We want our own hexacopter frame kit for the online shop, for hobby builders who already have motors, controllers, autopilot and battery. Plan on 20,000 kits a year. It's a 550 mm machine, motor to opposite motor, with 254 mm propellers. The motors are the usual 28 mm ones with M3 holes in crossed pairs at 16 and 19 mm, and the screws may go in about 3 mm. Each pulls up to 8 N. Take-off mass is up to 2,400 g, so keep the frame under 600 g with all its hardware.

The pack is 14.8 V nominal and goes on with a 20 mm strap. Its current has to reach six 30 A controllers, with peaks of 90 A for a few seconds, and I don't want wiring mistakes coming back as returns. An autopilot stack up to 30 mm tall needs a protected place, and people will bolt on extras with M3 screws. It should stand with 10 mm of air under everything and survive a 5 g landing on two corners at full weight. Pilots must be able to tell nose from tail in the air. Crashes will happen, so a customer should be able to replace one broken corner with hand tools, and rebuild it more than once.

It ships in a carton of 260 x 240 x 80 mm inside, and nothing in there should break when the courier drops it. I'd like parts and packing under $40 so that we can sell at about $90. We have a moulding shop with its own toolroom, and suppliers for sheet metal, machining, carbon tube and plate, circuit boards, castings, printed parts, fasteners and packaging.

**Design reasoning**

**What the frame has to hold**

Six motors on a 550 mm circle stand 275 mm apart, so 254 mm propellers pass with 21 mm between their tips.

Two loads size the structure. In flight each motor pulls up with 8 N. In the hard landing, 2.4 kg x 9.81 x 5 = 118 N comes down on two corners, or 59 N each. The landing governs. For the equipment load I allow a light frame of 431 g, which leaves 19.3 N of equipment and payload, motors included. I round that up to 20 N and put it all on the upper plate, which is the worst place for it. The hard landing makes that 5 x 20 = 100 N.

**Arms that come apart from the hub**

A one-piece frame can't go into a 260 mm carton, and one broken corner would scrap it. So the frame is six separate arms and a hub.

A hub of one plate would have to resist each arm's moment by prying on its screws. At landing that is 59 N x 164 mm = 9.7 N m. Over screw rows 20 mm apart, it is about 480 N across the thickness of a thin plate. Two plates 37 mm apart take the same moment as a push and a pull of about 260 N in their own planes, where they are stiff. The gap also shelters the 30 mm autopilot stack. The arm roots are the only spacers.

**Tube or moulding**

A 16 x 1 mm carbon tube would carry the landing at about 60 MPa and weigh about 15 g. But each corner would also need a motor mount, a root clamp and a leg, which makes 24 pieces a kit. The price aim decides against it. One moulding can be arm, motor seat, spacer and foot together, and 120,000 identical arms a year pay for a hardened tool.

The material is PA6-GF30. The same tool runs red, white and black, two arms of each per kit. The red pair marks the nose.

**A beam with most of its middle left out**

A solid beam of this outline, about 24 x 11 x 140 mm at 1.36 g/cm3, would weigh 50 g before the root, pad and foot. It would also cool slowly and sink. I keep two rails of 2.3 mm, a centre rib of 1.6 mm and crossing diagonals, which leave 24 triangular cells. That removes about half of the beam's mass, some 150 g over six arms. Without it the frame would miss 600 g.

The beam tapers from 12 to 9.5 mm deep. Near the root, rails and rib together are about 7 mm wide and 11.8 mm deep, a section modulus of 160 mm3. The landing force acts up to 147 mm further out, so the stress is 59 x 147 / 160 = 54 MPa. That is about half of what this nylon bears when moist. Thrust gives 8 x 152 / 160 = 7.6 MPa.

**Motor seat and foot**

The seat is 38 mm across and 5 mm thick, with both hole pairs at 3.3 mm. An M3 x 8 screw from below therefore enters the motor by 3 mm. An 8 mm relief clears the shaft end.

The foot is a fin under the seat, 4.4 mm thick at its root and 3 mm at the sole. Separate legs would add parts and joints just where the landing load enters. The soles lie 55 mm below the upper plate's seat, which puts the lower plate's underside 16.4 mm off the ground and its screw heads 13.9 mm.

**What the mould asks of the arm**

Everything on the arm draws vertically, so the tool has two halves and no slides. They part at the upper plate's seat. Truss cells and motor holes are formed from above, and posts, pocket and foot from below. Ribs have 1 degree of draft, and the flanks lean in by 6 to 7 degrees. The posts are cored from both ends to keep thick nylon out of them.

Between the posts is an arch 14 mm wide and 13 mm high, where the controller's leads leave the hub. Outside the upper seat the arm steps up by 1.5 mm. The six steps guide the upper plate into place, with 0.5 mm of play at each tip.

**Joints that survive rebuilding**

Screws cut straight into nylon wear their threads at each rebuild. I use headed brass M2.5 x 5 inserts, pressed in hot at the factory: four in the top of each root and two in the posts' lower ends, 36 in all. The knurl is 3.5 mm and the moulded seat 3.1 mm. The plate bears on the brass head, so the screw's preload doesn't pull the insert out.

All 36 frame screws are ISO 4762 M2.5 x 6. They pass the 1.6 mm plate and enter the thread by 4.4 mm. At 0.35 N m each clamps with about 0.35 / (0.2 x 0.0025) = 700 N.

**The lower plate is the wiring**

A harness would mean twelve controller leads spliced to two battery leads by the customer, which is where the wiring mistakes come from. Instead the lower plate is a circuit board in 1.6 mm FR4, with a marked pair of pads for each controller and one pair for the battery. Carbon plate would be stiffer, but it conducts and would still need a separate board.

Minus is a pour on top and plus a pour underneath, each of 105 um copper. Ordinary 35 um copper would make three times the heat at the 90 A peak. With plus alone underneath, a scrape on the ground has no second pole to bridge.

Sixteen slots take M3 extras. The pours keep 5 mm from each slot's centre line, and a standard washer reaches 4 mm at worst. The battery pads are bare metal, so their row lies 66 mm from the frame's middle, which keeps them 12.7 mm from the nearest slot's centre line. At 55.5 mm they would come within 4.4 mm of it, and a wide washer of 9 mm would touch them.

The upper plate is cut from the same laminate to the same outline, by the same supplier. It has strap slots for the battery and windows to save mass.

**Assembly and service**

1. The customer solders the leads to the bare lower plate, with an iron of 60 W or more, and insulates the joints.
2. The arms go on, with twelve screws from below.
3. The upper plate goes on, with 24 screws from above.
4. The motors are fitted with the 24 loose M3 x 8 screws.

All frame screws take one 2 mm key and a thread locker that is safe on plastics. To change an arm, the customer takes off its motor, its controller's ties and its own six frame screws. The arm then slides outward from between the plates, and the leads drop out through the arch, which is open below.

**Check against the brief**

- Motor circle, propellers, motor holes and screw depth: met, except for the room round two screw heads; 550 mm, 21 mm between tips, both hole pairs, 3 mm. The screw heads of the 16 mm pair are not safe yet: they clear the blend at the foot's root by only 0.1 mm, and the screws can shift by 0.15 mm in their holes. The foot's root must get thinner there before the tool is cut, and that fit is to be tested.
- Frame under 600 g: met by estimate, to be weighed. I expect about 450 g before copper. The copper adds at most 265 cm2 x 0.021 cm x 8.96 g/cm3 = 50 g, and the motor screws 22 g. That leaves 78 g for the soldered battery lead and its plug.
- 8 N per motor: met; 7.6 MPa in the beam, and 8 x 169 / 37 = 37 N at each plate, against at least 280 N of friction.
- 2,400 g take-off: the upper plate's bending is to be tested, under 20 N of equipment and under the landing's 100 N.
- 5 g on two corners: to be tested. The beam has margin, but the joint has little. The two lower screws hold about 2 x 700 x 0.2 = 280 N by friction, against 260 N. If they slip, the screws bear on the board at 130 / (2.5 x 1.6) = 33 MPa, which it can take, but the arm may shift by the holes' play. The nylon round the post inserts is only about 1.5 mm thick, so pull-out needs testing too.
- 14.8 V, 90 A peaks and 30 A branches: temperature to be tested. There is no fuse, so a short can still start a fire; whether the battery lead gets one that bears the 90 A peaks stays open, and must be settled before release.
- Wiring mistakes: not met yet; the marked pads only reduce them. A reversed battery lead is still possible, and so is a reversed controller lead. Before any kit is sold, the board must come with its battery lead soldered on, ending in a keyed plug, and the kit needs a current-limiting plug for the first power-up, so that a reversed controller doesn't burn. The lead's wire size, the keyed plug's type and the current limit are to be worked out.
- 30 mm autopilot stack: met; 37 mm between the plates.
- 20 mm strap: met; the shortest slot is 24.5 mm.
- M3 extras: not met yet; only standard washers are safe. From 5 mm off a slot's centre line only solder mask covers the pours, so wide washers and metal brackets must stay off the board. A bracket that wears through the mask can short the pack and start a fire. Before any kit is sold, both pours must go inside a four-layer board, still with no minus on its underside; that board's cost and heating are to be worked out.
- 10 mm of air: met; 13.9 mm under the screw heads.
- Nose and tail: met by the red pair.
- One corner replaceable, repeatedly: met with hand tools; six frame screws and four motor screws come out for it, and the other five arms stay bolted.
- Carton: met. Six arms side by side take 228 x 213 x 56.5 mm, and the plates add 3.2 mm of height. The courier drop is to be tested.
- $40: not costed. One slide-free arm tool, a plate that doubles as the wiring, and a single frame screw size serve it. The four-layer board, the battery lead and the current-limiting plug will add to the cost. The model still lacks all three.

design.py (build123d, millimetres) builds the pieces and their assembly, and ends with product, the parts list, where each made piece names the folder of its shop programs. Its other words: joins: how the copies of a body hold; order: each copy with the way it comes from, and how far; beside: lies by the product; part_of: the larger machine; carries: the load of its use; yearly: how many are made in a year; spec: the ratings, loads, sizes and flows of such a product.

FILE: design.py
"""Kit, screwed together: six moulded truss arms between two circuit boards."""
import functools
import math

from build123d import *


# Layout. The nose points to -y, between the red arms.
MOTOR_RADIUS = 275
ARMS = 6
ARM_PITCH = 360 / ARMS
ARM_ANGLES = [k * ARM_PITCH for k in range(ARMS)]
PLATE_GAP = 37
SEAT_HEIGHT = 55  # of the upper plate's seat above the floor
SPARES_AT, SPARES_PITCH = (-130, -75), 7  # the motor screws wait beside the frame for the builder's motors

# Screw rows, shared by arms and plates: (radius, half the spacing)
INNER_ROW, OUTER_ROW, POST_ROW = (86, 8.2), (106, 11.3), (105, 10.5)

# Headed heat-set insert, M2.5 x 5, of the slim series that is made for a 3.1 mm hole
INSERT_HEAD, INSERT_HEAD_T, INSERT_PITCH = 4, 0.5, 0.45
INSERT_D, INSERT_CORE, INSERT_LENGTH, INSERT_CHAMFER = 3.5, 3, 5, 0.1  # over the knurl, and at its groove and pilot
KNURL_ROOT, KNURL_TEETH, KNURL_BAND, KNURL_GROOVE = 3.05, 12, 1.5, 0.7  # two bands of straight teeth, half a pitch apart
# its seat: the knurl melts its way in until the head lies on the shoulder, flush with the face
SEAT_D, SEAT_DEPTH, SEAT_LEAD_IN = INSERT_D - 0.4, INSERT_LENGTH + 1, 0.2  # the spare melt goes under the insert
HEAD_RECESS = INSERT_HEAD + 0.1

# Arm: x runs outward from the frame's axis; z = 0 is the upper plate's seat and the mould's parting
DRAFT, SHALLOW_DRAFT = 1, 3
EDGE_R, FLANK_EDGE_R, RIB_EDGE_R, BLEND_R = 1, 1.5, 0.4, 0.6
# its root
TAB_X, TAB_HALF, TAB_T, TAB_CORNER, TAB_BLEND = 81, 11.7, 6.5, 4.5, 4
SHOULDER_R, SHOULDER_LAP = 2, 0.2  # the tab's sides sweep out into the posts, and end so far inside them
OVAL_X, OVAL_LENGTH, OVAL_WIDTH = 96.5, 22, 16
ROOT_HALF, ARCH_HALF = OUTER_ROW[1] + INSERT_D, POST_ROW[1] - INSERT_D  # each insert has a boss of about twice its size
POST_X, POST_END_X, HAUNCH_X, HAUNCH_R = 101, 109, 110.5, 14
ARCH_HEIGHT, ARCH_R = 13, 3
POCKET_X, POCKET_LENGTH, POCKET_WIDTH, POCKET_R = 109.5, 12.5, 20.5, 2
POCKET_ROOF = 2
STEP_X, STEP = 112.5, 1.5
PIN_HOLE = 2  # through the tab, under the inner inserts
CORE_D, CORE_DEPTH = 3, 17  # tapered coring of the posts from both ends
# its beam
BEAM_DEPTH, TIP_DEPTH, RAIL, RIB = 12, 9.5, 2.3, 1.6  # the beam tapers from the haunch to the ramp
ROOT_LEAN, FLANK_LEAN, RAIL_LEAN = 6, 7, 10  # degrees inward: the flank at the first knot and beyond it, and the rail's inside
BULKHEAD_X, FIRST_NODE, NODE_PITCH, LAST_NODE = 123, 133.5, 23.5, 254.5  # the diagonals cross the centre rib at the nodes
KNOT_HALVES = (14.4, 13.5, 12, 11.4, 12.1, 14.4)  # the beam's half width at the knots, where the diagonals meet the rails
KNOT_INSET, CELL_R, CELL_APEX_R = 0.5, 0.5, 4
RAMP_X, RAMP_LENGTH, RAMP_R, FLOOR_X = 252.5, 8.5, 4, 251
FLOOR_T = 2.5
# its motor pad and foot
PAD_R, PAD_T, PAD_FLARE, PAD_RIM, PAD_RECESS = 19, 5, 8, 2, 2
PAD_RIB, PAD_BOSS, PAD_RING, PAD_BLEND, SHAFT_RELIEF = 2, 7, 13, 1.5, 8
VENT_D, VENT_Y = 9, 12
MOTOR_PAIRS, MOTOR_HOLE = ((19, 45), (16, 135)), 3.3  # the 16 x 19 M3 pattern of 22xx outrunners: (spacing, angle)
FOOT_ROOT, FOOT_SOLE = (252, 290.5, 4.4), (256, 270, 3)  # from x, to x, thickness

# Plates
PLATE_T = 1.6  # stock laminate
TIP_RADIUS, TIP_HALF, TIP_R, LOBE_FLARE = 112, 15.5, 1, 6
WAIST_RADIUS, WAIST_R = 78.5, 22
SCREW_HOLE = 2.9  # ISO 273 medium for M2.5
WINDOW_OUT, WINDOW_OUT_HALF, WINDOW_TIP_R = 64.5, 29.5, 3.5
WINDOW_IN, WINDOW_IN_HALF, WINDOW_R = 47.5, 11, 12
STRAP_SLOTS = ((21, 19.5, 25.5), (17.5, 35.5, 24.5))  # (x, y, length), for a 20 mm battery strap
STRAP_SLOT_WIDTH, STRAP_SLOT_R = 7, 2
LOBE_HOLE_RADIUS, LOBE_HOLE, SMALL_LOBE_HOLE, CENTRE_HOLE = 98.5, 8, 4, 3
GEAR_SQUARE, GEAR_STATIONS, GEAR_SLOT = 101, (-41, -17, 17, 41), (5, 3.4)  # M3 slots for the builder's equipment
# their copper
RING_D, BORDER = 6, 1.5
ESC_PAD_RADIUS, ESC_PAD_PITCH, ESC_PAD = 77, 10.5, (7, 5.5)
BATTERY_PAD_Y, BATTERY_PAD_PITCH, BATTERY_PAD_D = 66, 18, 8.8  # bare metal, so well outside the M3 slots
COPPER_OZ = 3  # for the peak current: minus on top of the lower plate, and plus alone underneath
GEAR_WASHER = 8  # the width that a 7 mm ISO 7089 M3 washer can cover, with its play in a slot and the router's tolerance
GEAR_CLEAR = GEAR_WASHER + 2  # kept free of both pours along each slot

# ISO 4762 screws: (thread, length, head, key). They enter the inserts by 4.4 and a motor's base by 3
FRAME_SCREW, MOTOR_SCREW = (2.5, 6, 4.5, 2), (3, 8, 5.5, 2.5)

# Ratings
FRAME_GRAMS, TAKE_OFF_GRAMS, ROTOR_NEWTONS = 431, 2400, 8
VOLTS, PEAK_AMPS, BRANCH_AMPS = 14.8, 90, 30


def slope(degrees):
    return math.tan(math.radians(degrees))


def polar(radius, degrees):
    return radius * math.cos(math.radians(degrees)), radius * math.sin(math.radians(degrees))


BEAM_BOTTOM, TIP_BOTTOM, PAD_BOTTOM = STEP - BEAM_DEPTH, STEP - TIP_DEPTH, STEP - PAD_T
KNOTS = [(FIRST_NODE + (k - 0.5) * NODE_PITCH, half) for k, half in enumerate(KNOT_HALVES)]
NODES = [FIRST_NODE + k * NODE_PITCH for k in range(len(KNOTS) - 1)] + [LAST_NODE]
MOTOR_SCREWS = [Vector(MOTOR_RADIUS, 0) + polar(side * spacing / 2, angle) for spacing, angle in MOTOR_PAIRS for side in (1, -1)]
INNER_SCREWS, OUTER_SCREWS, POST_SCREWS = ([(x, y), (x, -y)] for x, y in (INNER_ROW, OUTER_ROW, POST_ROW))
UPSIDE_DOWN = Rot(180, 0, 0)
TAB_SEATS = [Pos(x, y) for x, y in INNER_SCREWS + OUTER_SCREWS]
POST_SEATS = [Pos(x, y, -PLATE_GAP) * UPSIDE_DOWN for x, y in POST_SCREWS]
HANGING, STANDING = (Align.CENTER, Align.CENTER, Align.MAX), (Align.CENTER, Align.CENTER, Align.MIN)
THROUGH = 4 * PAD_R  # longer than any cut across the arm


def beam_plan(depth, inset=0):
    """The outline of posts, beam and motor pad, so far under the parting; with inset, a line so far inside the flanks."""
    post_x, post_y = POST_X + depth * slope(DRAFT), ROOT_HALF - inset - depth * slope(DRAFT)
    leans = [ROOT_LEAN] + [FLANK_LEAN] * (len(KNOTS) - 1)
    flank = [(x, half - inset - depth * slope(lean)) for (x, half), lean in zip(KNOTS, leans)]
    radius = PAD_R - inset - depth * slope(FLANK_LEAN)
    dx, y = polar(radius, 90 + PAD_FLARE)
    with BuildSketch(mode=Mode.PRIVATE) as plan:
        with BuildLine():
            FilletPolyline((POST_ROW[0], -post_y), (post_x, -post_y), (post_x, post_y), (POST_ROW[0], post_y), radius=FLANK_EDGE_R)
            rail = Spline((POST_ROW[0], post_y), *flank, (MOTOR_RADIUS + dx, y), tangents=((1, 0), polar(1, PAD_FLARE)))
            mirror(rail, about=Plane.XZ)
            ThreePointArc((MOTOR_RADIUS + dx, y), (MOTOR_RADIUS + radius, 0), (MOTOR_RADIUS + dx, -y))
        make_face()
    return Pos(0, 0, -depth) * plan.face()


def beam():
    """Posts, beam and motor pad, still solid: one leaning flank, cut to the side profile."""
    with BuildPart(mode=Mode.PRIVATE) as body:
        loft([beam_plan(0), beam_plan(PLATE_GAP)], ruled=True)
        with BuildSketch(Plane.XZ) as underside:
            bends = [(RAMP_X + RAMP_LENGTH, PAD_BOTTOM), (RAMP_X, TIP_BOTTOM), (HAUNCH_X, BEAM_BOTTOM)]
            Polygon((POST_END_X, -PLATE_GAP), (MOTOR_RADIUS + THROUGH, -PLATE_GAP), (MOTOR_RADIUS + THROUGH, PAD_BOTTOM), *bends, align=None)
            for bend, radius in zip(bends, (RAMP_R, RAMP_R, HAUNCH_R)):
                fillet(underside.vertices().sort_by_distance(bend)[0], radius)
        extrude(amount=THROUGH, both=True, mode=Mode.SUBTRACT)
        flanks = [f for f in body.faces().filter_by(GeomType.BSPLINE) if f.center().X > POST_END_X]
        fillet([e for f in flanks for e in f.edges() if EDGE_R - PLATE_GAP < e.bounding_box().max.Z < -EDGE_R], FLANK_EDGE_R)

        # The top stands a step above the seat, and the six steps guide the upper plate into place
        with BuildPart() as deck:
            loft([beam_plan(0), Pos(0, 0, STEP) * beam_plan(0, STEP * slope(SHALLOW_DRAFT))], ruled=True)
            split(bisect_by=Plane.YZ.offset(STEP_X))
            fillet(deck.edges().group_by(Axis.Z)[-1], EDGE_R)
    return body.part


def root_tab():
    """The tab under the upper plate, blended into the posts."""
    with BuildPart(mode=Mode.PRIVATE) as tab:
        with BuildSketch() as plan:
            with Locations((TAB_X, 0)):
                Rectangle(POST_ROW[0] - TAB_X, 2 * TAB_HALF, align=(Align.MIN, Align.CENTER))
            with Locations((POST_X + SHOULDER_LAP, 0)):
                Rectangle(POST_ROW[0] - POST_X - SHOULDER_LAP, 2 * (TAB_HALF + SHOULDER_R), align=(Align.MIN, Align.CENTER))
            fillet(plan.vertices().group_by(Axis.X)[1].sort_by(Axis.Y)[1:3], SHOULDER_R)
            fillet(plan.vertices().group_by(Axis.X)[0], TAB_CORNER)
        extrude(amount=-(TAB_T + 2 * TAB_BLEND), taper=DRAFT)
        with BuildSketch(Plane.XZ) as relief:
            with Locations((POST_X + EDGE_R, -TAB_T)):
                Rectangle(THROUGH, THROUGH, align=(Align.MAX, Align.MAX))
            fillet(relief.vertices().group_by(Axis.X)[-1].sort_by(Axis.Y)[-1], TAB_BLEND)
        extrude(amount=THROUGH, both=True, mode=Mode.SUBTRACT)
        fillet(tab.edges().filter_by(Axis.Y).group_by(Axis.X)[1], EDGE_R)
    return tab.part


def foot():
    """A fin in the arm's middle plane, with the strip of the pad that it blends into."""
    (start, end, thickness), (heel, toe, sole) = FOOT_ROOT, FOOT_SOLE
    with BuildPart(mode=Mode.PRIVATE) as fin:
        with BuildSketch(Plane.XZ):
            Polygon((heel, -SEAT_HEIGHT), (toe, -SEAT_HEIGHT), (end, PAD_BOTTOM), (start, PAD_BOTTOM), align=None)
        extrude(amount=thickness, both=True)
        with BuildSketch(Plane.YZ.offset(FLOOR_X)):
            Polygon((-sole / 2, -SEAT_HEIGHT), (sole / 2, -SEAT_HEIGHT), (thickness / 2, PAD_BOTTOM), (-thickness / 2, PAD_BOTTOM), align=None)
        extrude(amount=THROUGH, mode=Mode.INTERSECT)
        with Locations(((start + end) / 2, 0, PAD_BOTTOM)):
            Box(end - start + 2 * EDGE_R, thickness + 2 * EDGE_R, BLEND_R, align=STANDING)
        fillet(fin.edges().sort_by(SortBy.LENGTH)[-4:], EDGE_R)
        sole_face, root_face, _ = fin.faces().filter_by(Plane.XY).sort_by(Axis.Z)
        fillet(sole_face.edges() + root_face.inner_wires()[0].edges(), BLEND_R)
    return fin.part


def cell_section(corners, walls, radii, z):
    """A rounded triangle inside the corners; walls[k] is left standing along the side from corner k to the next."""
    points = [Vector(*p) for p in corners]
    inset = []
    for k, corner in enumerate(points):
        back, ahead = (points[k - 1] - corner).normalized(), (points[(k + 1) % 3] - corner).normalized()
        inset.append(corner + (back * walls[k] + ahead * walls[k - 1]) / back.cross(ahead).length)
    with BuildSketch(mode=Mode.PRIVATE) as section:
        with BuildLine():
            Polyline(*inset, close=True)
        make_face()
        for corner, radius in zip(inset, radii):
            fillet(section.vertices().sort_by_distance(corner)[0], radius)
    return Pos(0, 0, z) * section.face()


def cell(corners, on_rail=False, apex_r=CELL_R):
    """The room of one cell, narrowing downward. on_rail: its first side is a rail; apex_r: of its third corner, underneath."""
    sections = []
    for depth, radius in ((0, CELL_R), (BEAM_DEPTH, apex_r)):
        rib = RIB / 2 + depth * slope(DRAFT)
        rail = RAIL - KNOT_INSET + depth * slope(RAIL_LEAN)
        sections.append(cell_section(corners, (rail if on_rail else rib, rib, rib), (CELL_R, CELL_R, radius), STEP - depth))
    with BuildPart(mode=Mode.PRIVATE) as room:
        loft(sections, ruled=True)
    return room.part


def truss_cells():
    """The room of all 24 cells. The pad's rim and a floor over the ramp close the last pair in part."""
    dx, y = polar(PAD_R, 90 + PAD_FLARE)
    knots = [(x, half - KNOT_INSET) for x, half in [*KNOTS, (MOTOR_RADIUS + dx, y)]]
    bulkhead_y = knots[0][1] * (FIRST_NODE - BULKHEAD_X) / (NODE_PITCH / 2)
    with BuildPart(mode=Mode.PRIVATE) as rooms:
        add(cell([(BULKHEAD_X, 0), (FIRST_NODE, 0), (BULKHEAD_X, bulkhead_y)]))
        add([cell([(a, 0), (b, 0), knot], apex_r=CELL_APEX_R) for a, b, knot in zip(NODES, NODES[1:], knots[1:])])
        add([cell([b, a, (node, 0)], on_rail=True) for a, b, node in zip(knots, knots[1:], NODES)])
        mirror(about=Plane.XZ)
        with Locations((MOTOR_RADIUS, 0, STEP)):
            Cone(PAD_R + BEAM_DEPTH * slope(DRAFT), PAD_R, BEAM_DEPTH, align=HANGING, mode=Mode.SUBTRACT)
        with BuildSketch(Plane.XZ):
            floor = [(MOTOR_RADIUS, PAD_BOTTOM + FLOOR_T), (FLOOR_X + RAMP_LENGTH, PAD_BOTTOM + FLOOR_T), (FLOOR_X, TIP_BOTTOM + FLOOR_T)]
            Polygon((FLOOR_X, BEAM_BOTTOM), (MOTOR_RADIUS, BEAM_BOTTOM), *floor, align=None)
        extrude(amount=THROUGH, both=True, mode=Mode.SUBTRACT)
    return rooms.part


def pad_recess():
    """Four fields in the motor seat, which leave the rim, four ribs with screw bosses, and the ring round the shaft."""
    with BuildPart(mode=Mode.PRIVATE) as recess:
        with BuildSketch(Plane.XY.offset(STEP)) as fields:
            with Locations((MOTOR_RADIUS, 0)):
                Circle(PAD_R - PAD_RIM)
                Circle(PAD_RING / 2, mode=Mode.SUBTRACT)
                for _, angle in MOTOR_PAIRS:
                    Rectangle(2 * PAD_R, PAD_RIB, rotation=angle, mode=Mode.SUBTRACT)
            with Locations(MOTOR_SCREWS):
                Circle(PAD_BOSS / 2, mode=Mode.SUBTRACT)
            fillet(fields.vertices(), PAD_BLEND)
        extrude(amount=-PAD_RECESS, taper=SHALLOW_DRAFT)
        fillet(recess.edges().group_by(Axis.Z)[0], RIB_EDGE_R)
    return recess.part


@functools.cache
def make_arm():
    with BuildPart() as arm:
        add([beam(), root_tab(), foot()])

        # Oval opening in the tab
        for depth in (0, PLATE_GAP):
            with BuildSketch(Plane.XY.offset(-depth)):
                with Locations((OVAL_X, 0)):
                    Ellipse(OVAL_LENGTH / 2 + depth * slope(DRAFT), OVAL_WIDTH / 2 + depth * slope(DRAFT))
        loft(ruled=True, mode=Mode.SUBTRACT)

        # Arch between the posts, for the speed controller's leads
        with BuildSketch(Plane.YZ.offset(OVAL_X)) as arch:
            with Locations((0, -PLATE_GAP)):
                Trapezoid(2 * (ARCH_HALF + ARCH_HEIGHT * slope(DRAFT)), ARCH_HEIGHT, 90 - DRAFT, align=(Align.CENTER, Align.MIN))
            fillet(arch.vertices().group_by(Axis.Y)[-1], ARCH_R)
        extrude(amount=BULKHEAD_X - OVAL_X, mode=Mode.SUBTRACT)

        # Pocket under the deck
        with BuildPart(mode=Mode.SUBTRACT) as pocket:
            with BuildSketch(Plane.XY.offset(-PLATE_GAP)):
                with Locations((POCKET_X + POCKET_LENGTH / 2, 0)):
                    RectangleRounded(POCKET_LENGTH, POCKET_WIDTH, POCKET_R)
            extrude(amount=PLATE_GAP - POCKET_ROOF, taper=DRAFT)
            fillet(pocket.edges().group_by(Axis.Z)[-1], EDGE_R)

        # Truss
        add(truss_cells(), mode=Mode.SUBTRACT)
        mouths = [w for w in arm.faces().sort_by(Axis.Z)[-1].inner_wires() if w.bounding_box().max.X < LAST_NODE]
        fillet([e for w in mouths for e in w.edges()], RIB_EDGE_R)

        # Motor seat: recess, shaft relief, two vents and four screw holes
        add(pad_recess(), mode=Mode.SUBTRACT)
        with BuildSketch(Plane.XY.offset(STEP)):
            with Locations((MOTOR_RADIUS, 0)):
                Circle(SHAFT_RELIEF / 2)
            with Locations((MOTOR_RADIUS, VENT_Y), (MOTOR_RADIUS, -VENT_Y)):
                Circle(VENT_D / 2)
        extrude(amount=-PAD_T, taper=SHALLOW_DRAFT, mode=Mode.SUBTRACT)
        with Locations(Plane.XY.offset(STEP)), Locations(MOTOR_SCREWS):
            Hole(MOTOR_HOLE / 2, PAD_T)

        # Insert seats as moulded, with a recess for the head, and cored out behind
        with Locations(TAB_SEATS + POST_SEATS):
            Cylinder(HEAD_RECESS / 2, INSERT_HEAD_T, align=HANGING, mode=Mode.SUBTRACT)
        with Locations([seat * Pos(0, 0, -INSERT_HEAD_T) for seat in TAB_SEATS + POST_SEATS]):
            CounterSinkHole(SEAT_D / 2, SEAT_D / 2 + SEAT_LEAD_IN, SEAT_DEPTH - INSERT_HEAD_T, 90)
        with Locations(INNER_SCREWS):
            Hole(PIN_HOLE / 2, TAB_T)
        with Locations(OUTER_SCREWS + POST_SEATS):
            Cone(CORE_D / 2 - CORE_DEPTH * slope(DRAFT), CORE_D / 2, CORE_DEPTH, align=HANGING, mode=Mode.SUBTRACT)
    return arm.part


def round_the_hub(points):
    """Points given for the arm on +x, repeated at all six arms."""
    return [tuple(Vector(*p).rotate(Axis.Z, angle))[:2] for angle in ARM_ANGLES for p in points]


def plate_outline():
    """Six square-ended lobes, joined by a straight waist with round blends."""
    along, across = polar(1, ARM_PITCH / 2)
    run = (TIP_RADIUS * along + TIP_HALF * across - WAIST_RADIUS) / (along - slope(LOBE_FLARE) * across)
    root_x, root_y = TIP_RADIUS - run, TIP_HALF + run * slope(LOBE_FLARE)
    lobe = [(root_x, -root_y), (TIP_RADIUS, -TIP_HALF), (TIP_RADIUS, TIP_HALF), (root_x, root_y)]
    with BuildSketch(mode=Mode.PRIVATE) as outline:
        Polygon(*round_the_hub(lobe), align=None)
        fillet([v for v in outline.vertices() if math.hypot(v.X, v.Y) < TIP_RADIUS], WAIST_R)
        fillet([v for v in outline.vertices() if math.hypot(v.X, v.Y) > TIP_RADIUS], TIP_R)
    return outline.sketch


def plate_window():
    """The window between two lobes, on +x."""
    with BuildSketch(mode=Mode.PRIVATE) as window:
        Polygon((WINDOW_OUT, -WINDOW_OUT_HALF), (WINDOW_OUT, WINDOW_OUT_HALF), (WINDOW_IN, WINDOW_IN_HALF), (WINDOW_IN, -WINDOW_IN_HALF), align=None)
        fillet(window.vertices().group_by(Axis.X)[0], WINDOW_R)
        fillet(window.vertices().group_by(Axis.X)[-1], WINDOW_TIP_R)
    return window.sketch


def make_upper_plate():
    with BuildPart() as plate:
        with BuildSketch():
            add(plate_outline())
            with PolarLocations(0, ARMS, ARM_PITCH / 2):
                add(plate_window(), mode=Mode.SUBTRACT)
            for x, y, length in STRAP_SLOTS:
                with GridLocations(2 * x, 2 * y, 2, 2):
                    RectangleRounded(length, STRAP_SLOT_WIDTH, STRAP_SLOT_R, mode=Mode.SUBTRACT)
        extrude(amount=PLATE_T)
        Hole(CENTRE_HOLE / 2)
        for angle in ARM_ANGLES:  # the two lobes in line with the strap slots have the small holes
            with Locations(polar(LOBE_HOLE_RADIUS, angle)):
                Hole((SMALL_LOBE_HOLE if angle % 180 == 0 else LOBE_HOLE) / 2)
        with Locations(round_the_hub(INNER_SCREWS + OUTER_SCREWS)):
            Hole(SCREW_HOLE / 2)
    return plate.part


def make_lower_plate():
    with BuildPart() as plate:
        with BuildSketch():
            add(plate_outline())
            with PolarLocations(GEAR_SQUARE / 2, 4), Locations([(0, y) for y in GEAR_STATIONS]):
                SlotOverall(*GEAR_SLOT, rotation=90, mode=Mode.SUBTRACT)
        extrude(amount=PLATE_T)
        with Locations(round_the_hub(POST_SCREWS)):
            Hole(SCREW_HOLE / 2)
    return plate.part


def make_insert():
    """The plate bears on the head. The nylon freezes in both knurls and in the groove between them, and holds it against turning and pulling."""
    with BuildPart() as insert:
        Cylinder(INSERT_CORE / 2, INSERT_LENGTH, align=HANGING)
        chamfer(insert.edges().sort_by(Axis.Z)[0], INSERT_CHAMFER)
        Cylinder(INSERT_HEAD / 2, INSERT_HEAD_T, align=HANGING)
        for band in range(2):
            with BuildSketch(Plane.XY.offset(-INSERT_HEAD_T - band * (KNURL_BAND + KNURL_GROOVE))):
                Polygon(*[polar((INSERT_D if (k + band) % 2 else KNURL_ROOT) / 2, k * 180 / KNURL_TEETH) for k in range(2 * KNURL_TEETH)], align=None)
            extrude(amount=-KNURL_BAND)
        Hole(FRAME_SCREW[0] / 2)
    return insert.part


def cap_screw(d, length, head, key):
    with BuildPart() as screw:
        Cylinder(head / 2, d, align=STANDING)
        Cylinder(d / 2, length, align=HANGING)
        rims = screw.edges().filter_by(GeomType.CIRCLE).sort_by(Axis.Z)
        chamfer([rims[0], rims[-1]], d / 10)
        with BuildSketch(Plane.XY.offset(d)):
            RegularPolygon(key / 2, 6, major_radius=False)
        extrude(amount=-0.55 * d, mode=Mode.SUBTRACT)
    return screw.part


def make_frame_screw():
    return cap_screw(*FRAME_SCREW)


def make_motor_screw():
    return cap_screw(*MOTOR_SCREW)


if __name__ == "__main__":
    arm, insert, frame_screw, motor_screw = make_arm(), make_insert(), make_frame_screw(), make_motor_screw()
    stations = [Pos(0, 0, SEAT_HEIGHT) * Rot(0, 0, angle) for angle in ARM_ANGLES]
    seats = [at * seat for row in (TAB_SEATS, POST_SEATS) for at in stations for seat in row]
    spares = GridLocations(SPARES_PITCH, SPARES_PITCH, ARMS, len(MOTOR_SCREWS))
    assembly = Compound(children=[
        Pos(0, 0, SEAT_HEIGHT - PLATE_GAP - PLATE_T) * make_lower_plate(),  # Lower plate-1
        Pos(0, 0, SEAT_HEIGHT) * make_upper_plate(),  # Upper plate-1
        *[at * arm for at in stations[0:2]],  # White arm
        *[at * arm for at in stations[2:4]],  # Black arm
        *[at * arm for at in stations[4:6]],  # Red arm
        *[seat * insert for seat in seats],  # Insert
        *[seat * Pos(0, 0, PLATE_T) * frame_screw for seat in seats],  # Frame screw
        *[Pos(*SPARES_AT, MOTOR_SCREW[0]) * at * UPSIDE_DOWN * motor_screw for at in spares],  # Motor screw
    ])

# For each arm in turn: its name, and the numbers of the inserts and screws in its tab and in its posts
ARM_COPIES = [f"{colour} arm-{n}" for colour in ("White", "Black", "Red") for n in (1, 2)]
IN_TABS = [[k * len(TAB_SEATS) + j + 1 for j in range(len(TAB_SEATS))] for k in range(ARMS)]
IN_POSTS = [[ARMS * len(TAB_SEATS) + k * len(POST_SEATS) + j + 1 for j in range(len(POST_SEATS))] for k in range(ARMS)]
MOTOR_SCREW_COPIES = [f"Motor screw-{n + 1}" for n in range(ARMS * len(MOTOR_SCREWS))]
UP, DOWN = [0, 0, 1], [0, 0, -1]

product = {
    "name": "Kit",
    "yearly": 20000,
    "part_of": "hexacopter",
    "pieces": {
        "Red arm": {"folder": "arm", "material": "PA6-GF30", "finish": "#e0302a plastic"},
        "Black arm": {"folder": "arm", "material": "PA6-GF30", "finish": "black plastic"},
        "White arm": {"folder": "arm", "material": "PA6-GF30", "finish": "white plastic"},
        # The plates have a black solder mask, and tinned borders, rings and pads
        "Upper plate": {"folder": "upper_plate", "material": "FR4", "finish": "black plastic"},
        "Lower plate": {"folder": "lower_plate", "material": "FR4", "finish": "black plastic"},
        "Insert": {"bought": "headed heat-set insert M2.5 x 5, knurl 3.5", "material": "brass C360", "finish": "brass",
                   "threads": [{"male": False, "d": FRAME_SCREW[0], "pitch": INSERT_PITCH, "from": [0, 0, 0], "to": [0, 0, -INSERT_LENGTH]}]},
        # Frame screws are tightened to 0.35 N m, and all screws get a thread locker fit for plastics; it isn't listed as a join
        "Frame screw": {"bought": "ISO4762 M2.5x6", "finish": "blackened steel"},
        "Motor screw": {"bought": "ISO4762 M3x8", "finish": "blackened steel"},
    },
    # The inserts are pressed in hot. The seats are drawn as moulded, so each knurl stands 0.2 deep in the nylon that it melts aside
    "joins": [[f"Insert-{n}", name, "press"] for name, above, below in zip(ARM_COPIES, IN_TABS, IN_POSTS) for n in above + below],
    "order": [
        {"put": ["Lower plate-1"]},
        *[step for name, above, below in zip(ARM_COPIES, IN_TABS, IN_POSTS) for step in (
            {"group": name, "steps": [
                {"put": [name]},
                {"put": [f"Insert-{n}" for n in above], "from": UP, "travel": 10},
                {"put": [f"Insert-{n}" for n in below], "from": DOWN, "travel": 10}]},
            {"put": [f"@{name}"], "from": UP, "travel": 60},
            {"put": [f"Frame screw-{n}" for n in below], "from": DOWN, "travel": 15})],
        {"put": ["Upper plate-1"], "from": UP, "travel": 20},
        {"put": [f"Frame screw-{n}" for above in IN_TABS for n in above], "from": UP, "travel": 15},
        {"put": MOTOR_SCREW_COPIES, "from": UP, "travel": 15},
    ],
    "beside": MOTOR_SCREW_COPIES,
    # The kit is sold without motors, controllers, autopilot and battery, so it has no joints, drives or cables.
    # Its one rail is the lower plate's copper: from the builder's 14.8 V pack on pads J7 (35 A in hover, 90 A
    # for seconds) to pads J1 to J6, one pair for the 30 A controller of each arm. The builder solders the leads
    # to the bare plate, with an iron of 60 W or more, before the arms and the upper plate close the pads in.
    # Battery, autopilot and payload are spread over both plates, and the motors sit on the arms; the upper plate takes it all here
    "carries": [{"on": ["Upper plate-1"], "newtons": math.ceil((TAKE_OFF_GRAMS - FRAME_GRAMS) * 9.81 / 1000)}],
    "spec": {
        "grams": FRAME_GRAMS,
        "size": [2 * (MOTOR_RADIUS + PAD_R), None, None],
        "volts": VOLTS,
        "loads": [{"on": name, "newtons": ROTOR_NEWTONS, "way": UP, "at": [*polar(MOTOR_RADIUS, angle), SEAT_HEIGHT + STEP]}
                  for name, angle in zip(ARM_COPIES, ARM_ANGLES)],
    },
}
